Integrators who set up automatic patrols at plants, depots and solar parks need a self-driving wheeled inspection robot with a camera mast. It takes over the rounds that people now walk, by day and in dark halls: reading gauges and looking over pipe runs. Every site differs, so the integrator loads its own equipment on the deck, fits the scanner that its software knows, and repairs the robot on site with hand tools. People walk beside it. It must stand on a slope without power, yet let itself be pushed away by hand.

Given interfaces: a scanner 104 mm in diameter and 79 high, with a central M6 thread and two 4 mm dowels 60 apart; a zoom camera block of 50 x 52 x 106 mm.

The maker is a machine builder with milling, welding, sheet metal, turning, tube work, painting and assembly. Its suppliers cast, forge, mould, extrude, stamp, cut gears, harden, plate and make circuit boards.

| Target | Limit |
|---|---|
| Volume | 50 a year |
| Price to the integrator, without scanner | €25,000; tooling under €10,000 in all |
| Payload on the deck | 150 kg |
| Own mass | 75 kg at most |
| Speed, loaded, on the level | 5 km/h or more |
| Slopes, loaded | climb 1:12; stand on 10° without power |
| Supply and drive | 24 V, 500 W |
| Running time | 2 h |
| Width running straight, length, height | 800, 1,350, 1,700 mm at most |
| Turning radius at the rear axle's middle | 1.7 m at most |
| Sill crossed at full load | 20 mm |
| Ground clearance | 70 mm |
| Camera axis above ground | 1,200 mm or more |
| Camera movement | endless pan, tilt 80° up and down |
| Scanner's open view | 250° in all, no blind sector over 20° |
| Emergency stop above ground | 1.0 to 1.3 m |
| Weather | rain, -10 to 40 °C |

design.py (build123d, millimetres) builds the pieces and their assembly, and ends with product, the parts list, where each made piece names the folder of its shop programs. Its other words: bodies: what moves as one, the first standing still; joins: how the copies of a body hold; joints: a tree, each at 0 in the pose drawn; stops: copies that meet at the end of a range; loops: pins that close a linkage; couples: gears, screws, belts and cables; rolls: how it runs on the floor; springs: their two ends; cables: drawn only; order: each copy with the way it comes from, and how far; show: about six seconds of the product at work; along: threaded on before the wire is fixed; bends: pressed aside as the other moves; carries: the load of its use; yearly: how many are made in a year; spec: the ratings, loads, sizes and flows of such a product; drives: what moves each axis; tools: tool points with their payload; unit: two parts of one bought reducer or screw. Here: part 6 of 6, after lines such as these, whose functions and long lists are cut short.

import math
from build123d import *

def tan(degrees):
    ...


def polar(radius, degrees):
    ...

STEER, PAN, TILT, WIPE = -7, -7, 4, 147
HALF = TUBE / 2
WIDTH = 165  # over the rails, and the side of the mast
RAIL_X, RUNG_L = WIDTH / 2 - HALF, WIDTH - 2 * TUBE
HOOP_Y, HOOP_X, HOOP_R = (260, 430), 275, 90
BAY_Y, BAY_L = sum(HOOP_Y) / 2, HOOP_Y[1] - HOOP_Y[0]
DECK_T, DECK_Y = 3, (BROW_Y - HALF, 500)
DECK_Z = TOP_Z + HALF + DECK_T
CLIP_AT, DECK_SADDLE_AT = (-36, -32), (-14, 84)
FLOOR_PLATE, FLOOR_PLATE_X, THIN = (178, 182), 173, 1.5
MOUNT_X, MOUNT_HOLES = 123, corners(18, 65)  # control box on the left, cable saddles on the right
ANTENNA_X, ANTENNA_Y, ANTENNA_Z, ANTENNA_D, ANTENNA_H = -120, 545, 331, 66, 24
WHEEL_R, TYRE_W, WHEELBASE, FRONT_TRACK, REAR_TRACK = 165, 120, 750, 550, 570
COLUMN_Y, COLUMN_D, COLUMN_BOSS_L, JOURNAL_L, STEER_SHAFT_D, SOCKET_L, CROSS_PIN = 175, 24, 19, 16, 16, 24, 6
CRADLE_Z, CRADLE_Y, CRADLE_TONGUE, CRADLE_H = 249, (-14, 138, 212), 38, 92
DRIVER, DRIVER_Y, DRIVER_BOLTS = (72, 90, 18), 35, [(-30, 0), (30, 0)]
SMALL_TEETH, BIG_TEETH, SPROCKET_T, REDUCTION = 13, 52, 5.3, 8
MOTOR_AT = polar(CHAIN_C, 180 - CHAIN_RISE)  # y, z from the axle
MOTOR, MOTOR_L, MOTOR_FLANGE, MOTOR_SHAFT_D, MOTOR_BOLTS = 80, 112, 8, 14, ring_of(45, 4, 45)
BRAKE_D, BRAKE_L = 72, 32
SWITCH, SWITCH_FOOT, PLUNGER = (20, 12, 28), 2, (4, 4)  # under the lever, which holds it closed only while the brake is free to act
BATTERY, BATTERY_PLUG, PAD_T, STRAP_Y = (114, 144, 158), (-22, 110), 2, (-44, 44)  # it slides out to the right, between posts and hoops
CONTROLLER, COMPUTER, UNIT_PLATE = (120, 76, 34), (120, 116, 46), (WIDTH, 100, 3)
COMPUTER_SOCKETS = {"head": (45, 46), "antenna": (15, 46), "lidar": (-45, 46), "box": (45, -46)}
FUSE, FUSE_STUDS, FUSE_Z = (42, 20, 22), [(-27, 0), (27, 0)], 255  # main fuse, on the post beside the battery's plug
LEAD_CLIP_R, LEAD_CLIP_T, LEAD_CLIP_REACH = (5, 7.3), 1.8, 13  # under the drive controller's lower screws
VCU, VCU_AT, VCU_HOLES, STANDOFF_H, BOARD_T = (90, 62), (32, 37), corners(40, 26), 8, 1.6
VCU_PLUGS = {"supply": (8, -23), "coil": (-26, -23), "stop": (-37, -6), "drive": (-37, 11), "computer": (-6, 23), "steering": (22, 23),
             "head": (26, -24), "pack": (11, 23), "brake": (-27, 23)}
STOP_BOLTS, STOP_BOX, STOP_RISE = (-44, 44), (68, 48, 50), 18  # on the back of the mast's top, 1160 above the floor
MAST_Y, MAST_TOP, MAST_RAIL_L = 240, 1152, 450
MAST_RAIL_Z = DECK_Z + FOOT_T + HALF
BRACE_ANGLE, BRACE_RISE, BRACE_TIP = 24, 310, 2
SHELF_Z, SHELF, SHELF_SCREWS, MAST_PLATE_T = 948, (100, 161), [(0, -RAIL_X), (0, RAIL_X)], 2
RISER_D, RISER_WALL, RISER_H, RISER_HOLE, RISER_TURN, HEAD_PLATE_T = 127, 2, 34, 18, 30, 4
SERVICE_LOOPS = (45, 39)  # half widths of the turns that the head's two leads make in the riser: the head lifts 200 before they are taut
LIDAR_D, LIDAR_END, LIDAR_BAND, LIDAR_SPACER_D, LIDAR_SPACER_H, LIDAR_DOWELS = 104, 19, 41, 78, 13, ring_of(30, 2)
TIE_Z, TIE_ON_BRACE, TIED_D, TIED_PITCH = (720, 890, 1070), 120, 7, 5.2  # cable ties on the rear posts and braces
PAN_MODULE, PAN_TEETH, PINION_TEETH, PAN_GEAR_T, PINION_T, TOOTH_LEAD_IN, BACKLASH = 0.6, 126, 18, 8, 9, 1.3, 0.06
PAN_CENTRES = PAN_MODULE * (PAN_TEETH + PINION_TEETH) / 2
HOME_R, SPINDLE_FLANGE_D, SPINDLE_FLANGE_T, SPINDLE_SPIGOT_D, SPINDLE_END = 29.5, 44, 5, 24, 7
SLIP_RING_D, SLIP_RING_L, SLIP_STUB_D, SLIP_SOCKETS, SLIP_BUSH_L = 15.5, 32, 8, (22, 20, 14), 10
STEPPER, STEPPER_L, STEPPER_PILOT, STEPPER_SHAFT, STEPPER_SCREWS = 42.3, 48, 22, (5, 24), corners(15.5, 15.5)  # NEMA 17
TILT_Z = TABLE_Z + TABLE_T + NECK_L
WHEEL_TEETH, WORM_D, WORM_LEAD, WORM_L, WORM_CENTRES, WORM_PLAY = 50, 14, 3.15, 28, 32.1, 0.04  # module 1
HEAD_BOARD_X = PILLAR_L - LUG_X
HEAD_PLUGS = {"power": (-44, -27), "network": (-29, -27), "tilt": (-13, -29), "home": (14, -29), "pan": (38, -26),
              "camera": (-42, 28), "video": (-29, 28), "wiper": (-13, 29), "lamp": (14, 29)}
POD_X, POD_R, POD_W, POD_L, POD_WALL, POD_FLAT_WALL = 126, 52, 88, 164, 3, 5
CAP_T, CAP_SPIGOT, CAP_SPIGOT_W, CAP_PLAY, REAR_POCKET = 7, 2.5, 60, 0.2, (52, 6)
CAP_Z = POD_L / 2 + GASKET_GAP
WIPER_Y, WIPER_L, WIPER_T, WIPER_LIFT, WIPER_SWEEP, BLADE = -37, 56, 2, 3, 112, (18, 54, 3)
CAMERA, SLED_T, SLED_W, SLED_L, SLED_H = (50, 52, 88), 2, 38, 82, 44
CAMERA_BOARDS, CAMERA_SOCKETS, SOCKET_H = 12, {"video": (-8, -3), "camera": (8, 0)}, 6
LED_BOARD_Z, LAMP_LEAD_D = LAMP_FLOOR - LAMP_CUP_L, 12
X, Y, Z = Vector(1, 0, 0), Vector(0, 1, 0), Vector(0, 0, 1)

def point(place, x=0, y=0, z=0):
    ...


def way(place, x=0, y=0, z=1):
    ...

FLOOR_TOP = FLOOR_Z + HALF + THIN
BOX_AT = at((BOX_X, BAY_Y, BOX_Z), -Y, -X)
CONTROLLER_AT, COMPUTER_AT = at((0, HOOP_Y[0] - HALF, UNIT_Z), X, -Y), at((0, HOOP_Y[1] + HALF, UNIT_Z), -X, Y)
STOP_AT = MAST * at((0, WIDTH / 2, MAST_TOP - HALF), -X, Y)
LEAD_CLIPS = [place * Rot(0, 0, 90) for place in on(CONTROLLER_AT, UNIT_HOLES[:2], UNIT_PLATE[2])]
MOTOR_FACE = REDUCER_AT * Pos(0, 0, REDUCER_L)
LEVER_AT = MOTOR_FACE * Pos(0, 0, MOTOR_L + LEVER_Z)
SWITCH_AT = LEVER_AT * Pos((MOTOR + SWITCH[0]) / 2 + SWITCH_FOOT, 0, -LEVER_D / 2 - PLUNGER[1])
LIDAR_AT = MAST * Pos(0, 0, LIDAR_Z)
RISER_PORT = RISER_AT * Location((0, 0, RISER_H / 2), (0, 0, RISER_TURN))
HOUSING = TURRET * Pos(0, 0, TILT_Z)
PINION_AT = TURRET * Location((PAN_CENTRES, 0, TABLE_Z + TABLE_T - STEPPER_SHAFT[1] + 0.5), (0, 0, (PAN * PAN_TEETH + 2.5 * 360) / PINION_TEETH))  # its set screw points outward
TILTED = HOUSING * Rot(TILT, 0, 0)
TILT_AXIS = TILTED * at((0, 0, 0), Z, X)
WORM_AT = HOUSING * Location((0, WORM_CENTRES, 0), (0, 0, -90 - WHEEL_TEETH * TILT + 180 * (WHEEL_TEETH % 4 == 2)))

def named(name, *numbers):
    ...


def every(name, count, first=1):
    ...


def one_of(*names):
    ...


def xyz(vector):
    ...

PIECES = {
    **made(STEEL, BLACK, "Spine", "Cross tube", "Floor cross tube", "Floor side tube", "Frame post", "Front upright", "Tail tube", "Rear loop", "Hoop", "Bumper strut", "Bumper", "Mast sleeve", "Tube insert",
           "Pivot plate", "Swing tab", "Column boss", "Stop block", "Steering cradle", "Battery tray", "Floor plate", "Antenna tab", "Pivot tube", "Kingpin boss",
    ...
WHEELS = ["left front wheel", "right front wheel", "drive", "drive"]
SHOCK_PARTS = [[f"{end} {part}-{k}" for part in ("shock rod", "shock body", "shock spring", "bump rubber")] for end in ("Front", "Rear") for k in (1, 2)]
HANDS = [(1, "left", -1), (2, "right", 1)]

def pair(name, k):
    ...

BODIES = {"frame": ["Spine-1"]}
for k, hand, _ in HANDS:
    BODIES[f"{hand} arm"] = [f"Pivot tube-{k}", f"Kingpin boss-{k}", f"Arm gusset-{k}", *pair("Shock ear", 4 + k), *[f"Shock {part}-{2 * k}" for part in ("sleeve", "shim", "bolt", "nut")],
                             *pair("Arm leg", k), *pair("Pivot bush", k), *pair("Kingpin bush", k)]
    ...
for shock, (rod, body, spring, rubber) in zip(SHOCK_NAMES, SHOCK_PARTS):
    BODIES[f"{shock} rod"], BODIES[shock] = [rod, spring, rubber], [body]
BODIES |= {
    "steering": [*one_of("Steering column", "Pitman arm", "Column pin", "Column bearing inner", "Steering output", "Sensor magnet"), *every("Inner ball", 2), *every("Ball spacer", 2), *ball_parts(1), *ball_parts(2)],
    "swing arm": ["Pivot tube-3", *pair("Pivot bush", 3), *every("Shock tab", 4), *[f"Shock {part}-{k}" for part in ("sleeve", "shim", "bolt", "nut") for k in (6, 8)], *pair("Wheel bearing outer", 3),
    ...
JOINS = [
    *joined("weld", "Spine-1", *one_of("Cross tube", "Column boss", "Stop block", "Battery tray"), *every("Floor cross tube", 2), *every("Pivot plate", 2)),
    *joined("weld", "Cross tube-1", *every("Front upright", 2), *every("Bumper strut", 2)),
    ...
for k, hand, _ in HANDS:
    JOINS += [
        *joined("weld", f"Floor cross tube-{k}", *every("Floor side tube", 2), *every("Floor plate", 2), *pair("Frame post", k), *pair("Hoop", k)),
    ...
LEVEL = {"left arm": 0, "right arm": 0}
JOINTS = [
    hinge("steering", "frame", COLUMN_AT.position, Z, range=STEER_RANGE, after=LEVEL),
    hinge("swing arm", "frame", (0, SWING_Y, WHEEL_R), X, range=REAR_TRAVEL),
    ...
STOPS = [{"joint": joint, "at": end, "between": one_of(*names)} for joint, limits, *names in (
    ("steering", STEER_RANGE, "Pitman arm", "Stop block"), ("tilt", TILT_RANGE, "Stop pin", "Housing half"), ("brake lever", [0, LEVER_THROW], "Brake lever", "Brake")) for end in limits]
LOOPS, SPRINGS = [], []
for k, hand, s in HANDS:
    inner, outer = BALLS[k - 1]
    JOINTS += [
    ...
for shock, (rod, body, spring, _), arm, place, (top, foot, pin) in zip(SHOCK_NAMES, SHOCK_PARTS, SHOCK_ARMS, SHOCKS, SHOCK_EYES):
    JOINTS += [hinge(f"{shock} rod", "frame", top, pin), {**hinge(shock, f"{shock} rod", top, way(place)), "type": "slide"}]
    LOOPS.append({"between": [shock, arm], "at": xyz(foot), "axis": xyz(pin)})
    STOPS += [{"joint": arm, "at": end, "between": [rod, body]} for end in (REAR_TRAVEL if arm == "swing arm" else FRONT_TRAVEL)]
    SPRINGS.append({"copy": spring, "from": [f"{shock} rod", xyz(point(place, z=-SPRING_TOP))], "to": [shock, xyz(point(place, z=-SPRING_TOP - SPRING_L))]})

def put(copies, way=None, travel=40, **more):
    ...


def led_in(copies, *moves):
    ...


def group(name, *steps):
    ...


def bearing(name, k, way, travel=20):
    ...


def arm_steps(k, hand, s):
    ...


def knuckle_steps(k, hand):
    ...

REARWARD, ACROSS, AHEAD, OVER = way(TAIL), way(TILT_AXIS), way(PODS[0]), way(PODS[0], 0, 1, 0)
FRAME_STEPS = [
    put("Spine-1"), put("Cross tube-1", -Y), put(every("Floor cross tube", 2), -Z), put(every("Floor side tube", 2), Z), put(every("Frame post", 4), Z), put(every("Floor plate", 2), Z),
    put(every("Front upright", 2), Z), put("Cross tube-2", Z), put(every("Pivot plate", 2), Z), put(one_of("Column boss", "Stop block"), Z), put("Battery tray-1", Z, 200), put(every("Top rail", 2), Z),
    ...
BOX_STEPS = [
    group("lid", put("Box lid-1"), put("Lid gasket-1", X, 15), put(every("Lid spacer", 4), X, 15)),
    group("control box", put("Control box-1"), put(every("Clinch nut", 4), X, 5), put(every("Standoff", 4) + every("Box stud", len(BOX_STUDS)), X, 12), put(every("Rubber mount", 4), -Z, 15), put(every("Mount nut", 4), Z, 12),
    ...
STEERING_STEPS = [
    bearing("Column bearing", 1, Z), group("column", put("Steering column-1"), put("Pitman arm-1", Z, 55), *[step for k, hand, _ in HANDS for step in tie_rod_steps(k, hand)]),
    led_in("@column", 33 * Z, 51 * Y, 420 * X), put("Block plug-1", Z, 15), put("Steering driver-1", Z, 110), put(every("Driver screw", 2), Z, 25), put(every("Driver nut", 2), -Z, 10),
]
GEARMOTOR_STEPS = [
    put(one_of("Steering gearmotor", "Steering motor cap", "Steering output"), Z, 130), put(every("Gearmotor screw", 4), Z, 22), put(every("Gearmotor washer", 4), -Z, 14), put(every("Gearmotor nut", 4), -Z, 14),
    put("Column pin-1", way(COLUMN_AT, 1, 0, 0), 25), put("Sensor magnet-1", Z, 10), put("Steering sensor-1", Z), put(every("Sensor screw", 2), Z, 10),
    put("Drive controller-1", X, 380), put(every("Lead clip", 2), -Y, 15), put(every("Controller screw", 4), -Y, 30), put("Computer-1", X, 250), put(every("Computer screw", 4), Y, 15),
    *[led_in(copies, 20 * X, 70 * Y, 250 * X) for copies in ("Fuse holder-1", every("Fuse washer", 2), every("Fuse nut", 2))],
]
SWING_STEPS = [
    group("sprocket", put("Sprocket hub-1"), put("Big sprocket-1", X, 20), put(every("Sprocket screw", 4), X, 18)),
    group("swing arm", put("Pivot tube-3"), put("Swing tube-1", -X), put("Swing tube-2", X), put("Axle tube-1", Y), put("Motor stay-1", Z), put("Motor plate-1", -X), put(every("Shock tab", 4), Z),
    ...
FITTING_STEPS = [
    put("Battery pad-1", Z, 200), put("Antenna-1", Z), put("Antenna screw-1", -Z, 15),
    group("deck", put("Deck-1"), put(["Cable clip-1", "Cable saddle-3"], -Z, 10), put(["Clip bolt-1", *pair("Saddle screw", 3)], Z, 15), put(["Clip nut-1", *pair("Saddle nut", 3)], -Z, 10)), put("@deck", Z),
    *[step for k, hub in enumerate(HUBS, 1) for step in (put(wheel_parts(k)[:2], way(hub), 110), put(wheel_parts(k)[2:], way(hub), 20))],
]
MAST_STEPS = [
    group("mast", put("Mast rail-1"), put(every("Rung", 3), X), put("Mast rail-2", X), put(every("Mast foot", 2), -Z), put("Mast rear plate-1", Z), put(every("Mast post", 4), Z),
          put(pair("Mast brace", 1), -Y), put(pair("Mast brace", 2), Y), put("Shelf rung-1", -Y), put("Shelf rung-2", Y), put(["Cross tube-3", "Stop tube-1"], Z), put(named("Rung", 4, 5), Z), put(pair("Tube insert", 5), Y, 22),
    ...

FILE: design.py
# The left half carries the tilt drive and the board. It stays open until the slip ring is in and every lead is plugged; the pods' plugs then hang out of the shaft's ends.
TURRET_STEPS = [
    group("worm", put("Worm-1"), bearing("Worm foot bearing", 1, -Z, 10), put("Worm shim-1", -Z, 5), put(["Stepper-2", "Stepper rotor-2"], -Z, 30), put("Worm set screw-1", way(WORM_AT, 0, 1, 0), 10)),
    group("tilt shaft", put("Tilt shaft-1"), put("Stop pin-1", AHEAD, 10), put("Pod dowel-1", -ACROSS, 10), put("Pod dowel-2", ACROSS, 10),
          put("Worm wheel-1", ACROSS, 110), put("Wheel set screw-1", way(TILT_AXIS, 1, 0, 0), 15), put("Home magnet-2", ACROSS, 5)),
    group("tilt drive", put("Worm carrier-1"), bearing("Worm tip bearing", 1, -Z, 65), put("@worm", -Z, 70), put(every("Stepper screw", 4, 5), Z, 60), put("@tilt shaft", way(HOUSING, 0, -1, 0))),
    group("left half", put("Housing half-1"), put("Tilt seal-1", ACROSS, 75), bearing("Tilt bearing", 1, ACROSS, 70), put(every("Seam dowel", 2) + every("Ring dowel", 2), ACROSS), put("@tilt drive", ACROSS, 110),
          put(every("Carrier screw", 2), ACROSS, 62), put([*every("Board pillar", 2), "Board spacer-1"], ACROSS), put("Head board-1", ACROSS, 70), put(every("Head board screw", 3), ACROSS, 15)),
    group("right half", put("Housing half-2"), put("Tilt seal-2", -ACROSS, 75), bearing("Tilt bearing", 2, -ACROSS, 70)),
    group("turret", put("Turntable-1"), put("Pan spindle-1", -Z, 10), put(every("Spindle screw", 4) + every("Foot dowel", 2), Z, 15), put(["Stepper-1", "Stepper rotor-1"], Z, 30), put(every("Stepper screw", 4), -Z, 15),
          put("Pan pinion-1", -Z, 20), put("Pinion set screw-1", way(PINION_AT, 1, 0, 0), 10), put("Hall switch-1", Z, 20), put("@left half", Z, 60), put(named("Housing screw", 1, 3), -Z, 20)),
    group("slip ring", put(one_of("Slip ring", "Slip ring rotor")), put("Slip ring bush-1", Z, 12)),
]
POD_STEPS = [
    group("camera", put("Camera-1"), put("Camera sled-1", OVER, 10), put(every("Camera screw", 2), OVER, 10)),
    group("wiper arm", put("Wiper arm-1"), put("Wiper blade-1", -AHEAD, 10)),
    group("camera cap", put("Camera cap-1"), put("Camera window-1", AHEAD, 10), put("Wiper seal-1", -AHEAD, 10), put(one_of("Wiper servo", "Wiper shaft"), -AHEAD, 20), put(every("Servo screw", 2), -AHEAD, 10),
          put("@wiper arm", AHEAD, 10), put("Wiper screw-1", AHEAD, 10), put("@camera", -AHEAD, 10), put(every("Sled screw", 2), -AHEAD, 10)),
    group("lamp cap", put("Lamp cap-1"), put("LED board-1", AHEAD, 20), put(every("LED board screw", 3), AHEAD, 25), put("Lens plate-1", AHEAD, 20), put("Lamp window-1", AHEAD, 10)),
    *[step for k, _, s in HANDS for step in (put(f"Pod tube-{k}", s * ACROSS, 25), put(every("Pod screw", 4, 4 * k - 3), s * ACROSS, 100), put(f"Pod plug-{k}", s * ACROSS, 10))],
    put(pair("Pod gasket", 1), AHEAD, 10), put(["@camera cap"], AHEAD, 110), put("@lamp cap", AHEAD, 20), put(every("Cap screw", 8), AHEAD, 15),
    put(pair("Pod gasket", 2), -AHEAD, 10), put(every("Rear cap", 2), -AHEAD, 10), put(every("Cap screw", 8, 9), -AHEAD, 15),
    *[step for k, _, s in HANDS for step in (put(pair("Hood spacer", k), s * ACROSS, 10), put(f"Hood-{k}", OVER, 80), put(pair("Hood screw", k), s * ACROSS, 15))],
]
HEAD_STEPS = [
    *TURRET_STEPS,
    group("head", put("Head base-1"), bearing("Pan bearing", 1, Z, 60), put("Pan spacer-1", Z, 50), bearing("Pan bearing", 2, Z, 30), put("Pan gear-1", Z, 30), put(every("Pan gear screw", 4), Z, 30),
          put("Home magnet-1", Z, 20), put("Pan seal-1", Z, 10), put("@turret", Z, 70), put("Spindle circlip-1", -Z, 15), put("@slip ring", -Z, 55), put(every("Slip ring screw", 3), -Z, 10),
          put("@right half", ACROSS, 110), put(pair("Seam screw", 1), -ACROSS, 25), put(pair("Seam screw", 2), ACROSS, 25), put(named("Housing screw", 2, 4), -Z, 85)),
    put("@head", Z), *[led_in(pair("Head screw", k), 27 * Z, 60 * s * Y) for k, _, s in HANDS],  # with the head panned 45 degrees and no pods on, a straight driver comes down on them
    *POD_STEPS,
]
BATTERY_STEPS = [led_in("Battery-1", 2 * Z, 145 * X, 220 * Z), put(every("Battery strap", 2), in_place="tied")]
ORDER = [*FRAME_STEPS, *BOX_STEPS, *[step for corner in HANDS for step in arm_steps(*corner)], *STEERING_STEPS, *[step for k, hand, _ in HANDS for step in knuckle_steps(k, hand)],
         *GEARMOTOR_STEPS, *SWING_STEPS, *FITTING_STEPS, *MAST_STEPS, *HEAD_STEPS, *BATTERY_STEPS]


def run(body, place, *spots):
    return [(body, point(place, *spot)) for spot in spots]

def cable(d, colour, *runs):
    """A cable along straight runs, each corner bent round."""
    spots = [spot for part in runs for spot in part]
    legs = [(b - a).normalized() for (_, a), (_, b) in zip(spots, spots[1:])]
    through = [(*spots[0], legs[0])]
    for (body, corner), before, after in zip(spots[1:], legs, legs[1:]):
        reach = CABLE_BEND * d * tan(before.get_angle(after) / 2)
        through += [(body, corner - before * reach, before), (body, corner + after * reach, after)]
    through.append((*spots[-1], legs[-1]))
    return {"d": d, "finish": f"{colour} rubber", "through": [[body, xyz(spot), xyz(leg)] for body, spot, leg in through]}


def boxed(*spots):
    return run("frame", BOX_AT, *spots)


def framed(*spots):
    return run("frame", Pos(), *spots)


def vcu_plug(name, high, aside=0):
    x, y = (a + b for a, b in zip(VCU_AT, VCU_PLUGS[name]))
    return boxed((x + aside, y, STANDOFF_H + BOARD_T), (x + aside, y, high))


def head_plug(name, out):
    return run("turret", HOUSING, *[(x, *HEAD_PLUGS[name]) for x in (HEAD_BOARD_X + BOARD_T, out)])


def up_the_mast(x, foot, joins, top):
    """From the deck's end along a rear brace, which it joins so far under the knee, and up the post, under their cable ties."""
    back, knee = MAST_Y + WIDTH / 2 + TIED_D / 2, MAST_RAIL_Z + HALF + BRACE_RISE + TIED_D / 2 * tan(BRACE_ANGLE / 2)
    return framed(foot, (x, back + joins * tan(BRACE_ANGLE), knee - joins), (x, back, knee), (x, back, top))


def to_slip_ring(side, half):
    """Through the riser's grommet, and in one loose turn round the riser to a socket of the slip ring."""
    aside, level = side * 2.7, RISER_H / 2 + HEAD_PLATE_T - 12
    return run("frame", RISER_PORT, (aside, 135, 0), (aside, 40, 0), (side * half, 40, -4), (side * half, -half, -12), (-side * half, -half, -12), (-side * half, 36, level),
               (-aside, 36, level), (-aside, SLIP_SOCKETS[1] / 2, level))


def down_the_spindle(name, level, x):
    """From the head board past the pan stepper to the slip ring's rotor."""
    y = HEAD_PLUGS[name][0]
    return head_plug(name, 46) + run("turret", HOUSING, (46, y, level), (x, min(y + 10, -28), level), (x, 0, level - 8), (x, 0, SLIP_RING_L + 16 - TILT_Z))


def into_shaft(name, x, y, z):
    """From the head board in a slack loop over the tilt shaft, and down through its slot."""
    return head_plug(name, x) + run("turret", HOUSING, (x, 0.8 * HEAD_PLUGS[name][0] - 3, 50)) + run("pods", TILTED, (x, y + 8, 52), (x, y, 26), (x, y, z))


def to_camera(name, x, back):
    """Along the camera's side, and round to a socket on its back."""
    across, z = CAMERA_SOCKETS[name]
    face = CAP_SPIGOT + CAMERA[2] + CAMERA_BOARDS + SOCKET_H - CAP_Z
    return into_shaft(name, x, 2.6, z) + run("pods", TILTED, (-96, 2.6, z), (-96, back, z), (across - POD_X, back, z), (across - POD_X, face, z))


def socket(name, y):
    """Straight back from a socket of the computer."""
    return run("frame", COMPUTER_AT, *[(*COMPUTER_SOCKETS[name], out) for out in (COMPUTER[2] + 10, y - HOOP_Y[1] - HALF)])


def lane(y, z, first, last):
    """Along the control box, through a grommet."""
    return boxed((first, y, z), (last, y, z))


def on_block(x, y, high):
    """Up from a terminal of the fuse block."""
    return boxed((x, y, THIN + 16), (x, y, high))


def to_motor(d, start, back, place, socket_y):
    """On along the floor plate, then in a slack loop past the swing arm's pivot."""
    x, y, _ = start[-1][1]
    return cable(d, "black", start, framed((x, y, FLOOR_TOP + d / 2), (x, back, FLOOR_TOP + d / 2), (x, back, 205)),
                 run("swing arm", MOTOR_FACE, (back - WHEELBASE - MOTOR_AT[0] + 8, 0, place), (-socket_y, 0, place)))


def from_controller(x, z):
    return framed((CONTROLLER[0] / 2, 232, z), (x, 232, z))


def in_clips(turn, right, left):
    """Across the frame through both lead clips; three leads share them."""
    centre, (y, z) = point(LEAD_CLIPS[0], -LEAD_CLIP_REACH, 0, LEAD_CLIP_R[1]), polar(2.7, turn)
    return framed(*[(x, centre.Y + y, centre.Z + z) for x in (right, left)])


CABLE_BEND, PLUG_X, PLUG_Y = 3.5, BATTERY[0] / 2 + 12, BAY_Y + BATTERY_PLUG[0]
FUSE_X, FUSE_END = WIDTH / 2 + 16, FUSE[0] / 2
CLIP_X, CLIP_Z, DRIVER_Z = CLIP_AT[0] - 12, DECK_Z - DECK_T - 4, CRADLE_Z + DRIVER[2] / 2
# Rails
#   24 V, 50 A (60 A for seconds): battery, main fuse 110 from its plug, key isolator. Charged at 4 A through the capped socket, a 5 A fuse and a diode, so that its pins are dead.
#   24 V drives: from the isolator through the contactor to the drive controller (25 A, 60 A peak), and through a 10 A fuse to the steering driver.
#     The vehicle board charges this rail through 50 ohms before it closes the contactor, and won't start if the rail is up while the contactor is open.
#   24 V brake and precharge, 3 A: from the isolator through a fuse to the vehicle board.
#   12 V, 15 A: from the isolator through a 15 A fuse and the converter, on two leads of 1.5 mm2, to the vehicle board.
#     Its fuses: 5 A computer (which feeds the lidar), 3 A stop loop (contactor's coil, head motors), 2 A camera, lamp and head logic.
#   5 V: a regulator on the vehicle board (0.5 A), and two on the head board (1 A each: logic, and the wiper on the motor rail).
#   Every minus returns to the bar on the fuse block; the frame carries no current.
# Drivers and inputs
#   Drive motor and encoder: drive controller, a cable each across the swing arm's pivot. Brake: a transistor on the vehicle board, and a cable of four cores that it shares with its lever switch.
#   Steering motor and angle sensor: steering driver. Both drivers and the computer share the vehicle board's CAN bus, which has a TVS array at each of its three sockets.
#   Stop button, wired without software: one NC contact cuts the contactor's coil, the drive controller's enable and the rail of pan, tilt and wiper;
#     the other lies in the brake's lead, so that the brake closes even if the contactor sticks or the motor feeds the controller.
#     A suppressor across the coil lets its current die at 40 V, so that the brake closes in about 30 ms.
#   Lever switch: in series with the stop button's first contact. While the brake is released by hand, the robot can't be armed.
#   Lidar, antenna, head's Ethernet: computer. The head's two rails come from the vehicle board; rails and Ethernet pass the slip ring.
#   Pan and tilt steppers, home switches, wiper servo, LED board, camera: head board; the pods' leads pass through the tilt shaft. The tilt homes against its stop pin, at low current.
#   On each board, sockets of unlike pin-out differ in series or pin count, so that no lead fits where it would do harm.
CABLES = [
    cable(4.5, "red", framed((PLUG_X, PLUG_Y, 276), (FUSE_X, PLUG_Y, 276), (FUSE_X, 296, 300), (FUSE_X, HOOP_Y[0], 300), (FUSE_X, HOOP_Y[0], FUSE_Z + FUSE_END))),  # battery to main fuse
    cable(4.5, "red", framed((FUSE_X, HOOP_Y[0], FUSE_Z - FUSE_END), (FUSE_X, HOOP_Y[0], 226)), in_clips(90, FUSE_X, -86), lane(-3.5, 52.5, 126, -4), boxed((-26, 54, 30), (-51, 54, 30))),  # main fuse to isolator
    cable(4.5, "red", boxed((-51, 54, 41), (-14, 54, 41), (-14, 6, 33), (-14, -40, 38), (-31.5, -40, 38))),  # isolator to contactor
    cable(4.5, "red", boxed((-56.5, -36, 38)), lane(-12.5, 52.5, -56.5, 130), framed((-100, 230, 236), (-CONTROLLER[0] / 2, 230, 236))),  # contactor to drive controller
    cable(4.5, "black", on_block(-45, 16, 43.5), lane(-12.5, 43.5, -5, 136), framed((-100, 242, 226), (-CONTROLLER[0] / 2, 242, 226))),  # minus of the drive controller
    cable(4.5, "black", framed((PLUG_X, PLUG_Y, 264), (96, PLUG_Y, 264), (96, 285, 202)), in_clips(-30, 96, -86), lane(-3.5, 43.5, 105, 12), on_block(-29, 16, 47)[::-1]),  # minus of the battery
    cable(2.5, "red", boxed((-51, 55, 35.5), (-41, 55, 35.5)), on_block(-41, 35, 35.5)[::-1]),  # isolator to the fuses of converter and brake
    cable(2.5, "red", on_block(-28, 35, 29), boxed((12, -20, 42), (12, -20, 29.5))),  # on to the converter
    cable(2.5, "black", on_block(-52, 16, 60), boxed((22, -20, 60), (22, -20, 29.5))),  # minus of the converter
    cable(2, "red", boxed((-69, 27, 44)), on_block(-62, 35, 44)[::-1]),  # charge socket to its fuse
    cable(2, "red", on_block(-48.5, 39, 25), boxed((-48.5, 56, 25), (-48.5, 56, THIN + 13))),  # on to the diode
    cable(2, "red", boxed((-35.5, 56, THIN + 13), (-35.5, 56, 22), (-40, 60, 32), (-51, 60, 32))),  # on to the isolator's battery terminal
    cable(2, "black", boxed((-69, 21, 44)), on_block(-60, 16, 44)[::-1]),  # minus of the charge socket
    cable(2.5, "red", boxed((-60.5, -40, 38), (-72, -40, 38), (-72, 8, 32)), on_block(-64, 22, 30)[::-1]),  # contactor to the steering's fuse
    cable(2.5, "red", on_block(-29, 23, 39.5), lane(-8, 39.5, 0, 107), framed((-92, 180, 240), (-92, 90, DRIVER_Z), (-70, 50, DRIVER_Z), (-DRIVER[0] / 2, 50, DRIVER_Z))),  # on to the steering driver
    cable(2.5, "black", on_block(-64, 15, 48), lane(-16.5, 48, -40, 135), framed((-92, 180, 234), (-88, 90, DRIVER_Z), (-68, 56, DRIVER_Z), (-DRIVER[0] / 2, 56, DRIVER_Z))),  # its minus
    cable(3, "red", vcu_plug("supply", 35, -2), boxed((48, -22, 43), (48, -22, 29.5))),  # converter to vehicle board
    cable(3, "black", vcu_plug("supply", 35, 2), boxed((54, -22, 43), (54, -22, 29.5))),  # its minus
    cable(2, "red", on_block(-33, 41, 33), vcu_plug("pack", 33, -2.5)[::-1]),  # brake's fuse to vehicle board
    cable(2, "red", on_block(-42, 22, 54), vcu_plug("pack", 54, 2.5)[::-1]),  # drive rail, behind the steering's fuse, to vehicle board
    cable(2.5, "black", vcu_plug("coil", 34), boxed((-4, -50, 34), (-25, -50, 26))),  # contactor's coil
    cable(4.5, "black", vcu_plug("stop", 65), boxed((-45, -12, 62)), lane(-8, 40, -74, -140), up_the_mast(-RAIL_X, (-98, 478, 360), 260, 1095),
          run("frame", STOP_AT, (64, 4, 37), (STOP_BOX[0] / 2, 4, 37))),  # stop button, four cores
    cable(5, "black", vcu_plug("head", 57), boxed((-45, -18, 57)), lane(-14, 43, -72, -150), up_the_mast(-RAIL_X - TIED_PITCH, (-105, 484, 360), 260, 1110), to_slip_ring(-1, SERVICE_LOOPS[0])),  # head's rails, four cores of 0.5 mm2
    cable(3, "black", vcu_plug("drive", 56.5), lane(-8, 56.5, 40, 120), framed((-100, 228, 262), (-CONTROLLER[0] / 2, 228, 262))),  # CAN and enable to the drive controller
    to_motor(8, from_controller(MOUNT_X - 6, 236), 510, MOTOR_L - 24, MOTOR / 2 + 12),  # motor phases
    to_motor(4.5, vcu_plug("brake", 48) + lane(-8, 48, 5, 128) + in_clips(210, 86, -108)[::-1] + framed((MOUNT_X + 1, 244, 180)), 530, MOTOR_L + 20, BRAKE_D / 2 + 7),  # brake and lever switch
    cable(2.5, "black", run("swing arm", SWITCH_AT, (0, SWITCH[1] / 2, -20), (0, 46, -20)), run("swing arm", LEVER_AT, (-10, 46, 6), (-40, 30, 6), (-40, 5, 6))),  # on to the lever switch
    to_motor(4.5, from_controller(MOUNT_X + 6, 276), 540, MOTOR_L + BRAKE_L + 9, 33),  # encoder
    cable(3, "black", vcu_plug("steering", 48), lane(0.5, 48, 58, 135), framed((-92, 180, 250), (-92, 125, 290), (DECK_SADDLE_AT[0], 118, CLIP_Z), (DECK_SADDLE_AT[0], 55, CLIP_Z),
                                                                              (CLIP_X, 10, CLIP_Z), (CLIP_X, -46, CLIP_Z), (-28, -46, DRIVER_Z), (-28, DRIVER_Y - DRIVER[1] / 2, DRIVER_Z))),  # CAN to the steering driver
    cable(3, "black", framed((16, COLUMN_Y, 330), (38, COLUMN_Y, 330), (36, 120, 296), (26, 105, DRIVER_Z), (26, DRIVER_Y + DRIVER[1] / 2, DRIVER_Z))),  # angle sensor
    cable(2.5, "red", framed((DRIVER[0] / 2, -2, 256), (58, -2, 256), (48, -14, 291), (19.5, -14, 291))),  # steering motor
    cable(2.5, "black", framed((DRIVER[0] / 2, 8, 260), (53, 8, 260), (44, -4, 291), (19.5, -4, 291))),
    cable(6, "black", vcu_plug("computer", 63), boxed((-48, 4, 62)), lane(-8, 50, -74, -180), socket("box", 525)[::-1]),  # vehicle board to computer
    cable(3, "black", framed((ANTENNA_X - ANTENNA_D / 2, ANTENNA_Y, 338), (-168, ANTENNA_Y, 338), (-158, ANTENNA_Y, 372), (ANTENNA_X, ANTENNA_Y, 386), (-48, ANTENNA_Y, 360)), socket("antenna", ANTENNA_Y)[::-1]),  # antenna
    cable(6, "black", socket("lidar", 522), up_the_mast(RAIL_X, (54, 522, 364), 300, SHELF_Z), run("frame", LIDAR_AT, (0, 125, 8), (0, LIDAR_D / 2 + 10, 8))),  # lidar
    cable(5, "black", socket("head", 522), up_the_mast(TIED_PITCH - RAIL_X, (-54, 522, 364), 300, 1110), to_slip_ring(1, SERVICE_LOOPS[1])),  # head's Ethernet
    cable(4, "black", down_the_spindle("power", -64, -2)),
    cable(3.5, "black", down_the_spindle("network", -56, 1.9)),
    cable(2.5, "black", head_plug("pan", 44), run("turret", HOUSING, (PAN_CENTRES, 42, -48), (PAN_CENTRES, STEPPER / 2 + 4, -48))),
    cable(2.5, "black", head_plug("tilt", 41), run("turret", HOUSING, (41, -34, -37), (5, -42, -48), (5, -42, -79), (5, WORM_CENTRES - STEPPER / 2 - 4, -79))),
    cable(2, "black", head_plug("home", 42), run("turret", HOUSING, (42, 4, -40.7), (-HOME_R, 0, -40.7), (-HOME_R, 0, -78.5))),
    cable(3, "black", to_camera("video", 44, 66)),
    cable(3, "black", to_camera("camera", 41, 60)),
    cable(2, "black", into_shaft("wiper", 38, 2.6, 2.8),
          run("pods", TILTED, (-99.3, 2.6, 2.8), (-99.3, 2.6, -34), (-POD_X, -30, WIPER_Y), (-POD_X, CAP_SPIGOT + 28 + SOCKET_H - CAP_Z, WIPER_Y))),
    cable(3, "black", head_plug("lamp", 36), run("turret", HOUSING, (36, 26, 54)), run("pods", TILTED, (35, -2.5, 54), (35, -2.5, 0), (POD_X, -2.5, 0), (POD_X, -CAP_Z - LED_BOARD_Z, 0))),
]

product = {
    "name": "Wheeled inspection robot with camera mast",
    "yearly": 50,
    "pieces": PIECES,
    "bodies": BODIES,
    "joins": JOINS,
    "joints": JOINTS,
    "stops": STOPS,
    "loops": LOOPS,
    "springs": SPRINGS,
    "bends": [[rubber, body] for _, body, _, rubber in SHOCK_PARTS],
    "couples": [
        {"follows": "reducer output", "drive": "drive", "between": ["Small sprocket-1", "Big sprocket-1"], "belt": "Chain-1"},
        {"follows": "drive rotor", "drive": "reducer output", "ratio": REDUCTION, "between": ["Reducer input-1", "Reducer output-1"], "unit": True},
        {"follows": "pan pinion", "drive": "pan", "ratio": PAN_TEETH / PINION_TEETH, "between": ["Pan pinion-1", "Pan gear-1"]},
        {"follows": "worm", "drive": "tilt", "ratio": -WHEEL_TEETH, "between": ["Worm-1", "Worm wheel-1"]},
    ],
    "rolls": {"along": [0, -1, 0], "wheels": [[wheel, f"Tyre-{k}"] for k, wheel in enumerate(WHEELS, 1)], "driven_by": "drive"},
    "drives": [
        {"joint": "drive", "by": ["Drive motor-1", "Drive rotor-1"], "rated": 46, "peak": 110, "speed": 560, "brake": True},
        {"joint": "steering", "by": ["Steering gearmotor-1", "Steering output-1"], "rated": 40, "peak": 80, "speed": 60},
        {"joint": "pan", "by": ["Stepper-1", "Stepper rotor-1"], "rated": 1.9, "peak": 2.6, "speed": 60},
        {"joint": "tilt", "by": ["Stepper-2", "Stepper rotor-2"], "rated": 4, "peak": 8, "speed": 40},
        {"joint": "wiper", "by": ["Wiper servo-1", "Wiper shaft-1"], "rated": 0.1, "peak": 0.25, "speed": 300},
        {"joint": "lidar rotor", "by": ["Lidar base-1", "Lidar rotor-1"], "rated": 0.02, "peak": 0.05, "speed": 3600},
    ],
    "tools": [{"on": "Deck-1", "at": [0, MAST_Y, DECK_Z], "payload_kg": 150}],
    "carries": [{"on": ["Deck-1"], "newtons": 1470}],
    "cables": CABLES,
    "order": ORDER,
    "show": [
        {"move": {"steering": -STEER, **LEVEL}, "seconds": 0.4},
        {"move": {"drive": 180, "lidar rotor": 720, "pan": 60}, "seconds": 1.6},
        {"move": {"tilt": -45, "pan": -70, "lidar rotor": 1440}, "seconds": 1.4},
        {"move": {"tilt": 50, "wiper": -WIPER_SWEEP, "steering": -28, **LEVEL}, "seconds": 1.2},
        {"light": True, "seconds": 0.4},
        {"move": {"tilt": 0, "pan": 0, "wiper": 0, "steering": 40, "lidar rotor": 2160, **LEVEL}, "seconds": 1.2},
    ],
    "spec": {"size": [700, 1200, 1430], "grams": 59000, "volts": 24, "watts": 500, "run_hours": 2},
}
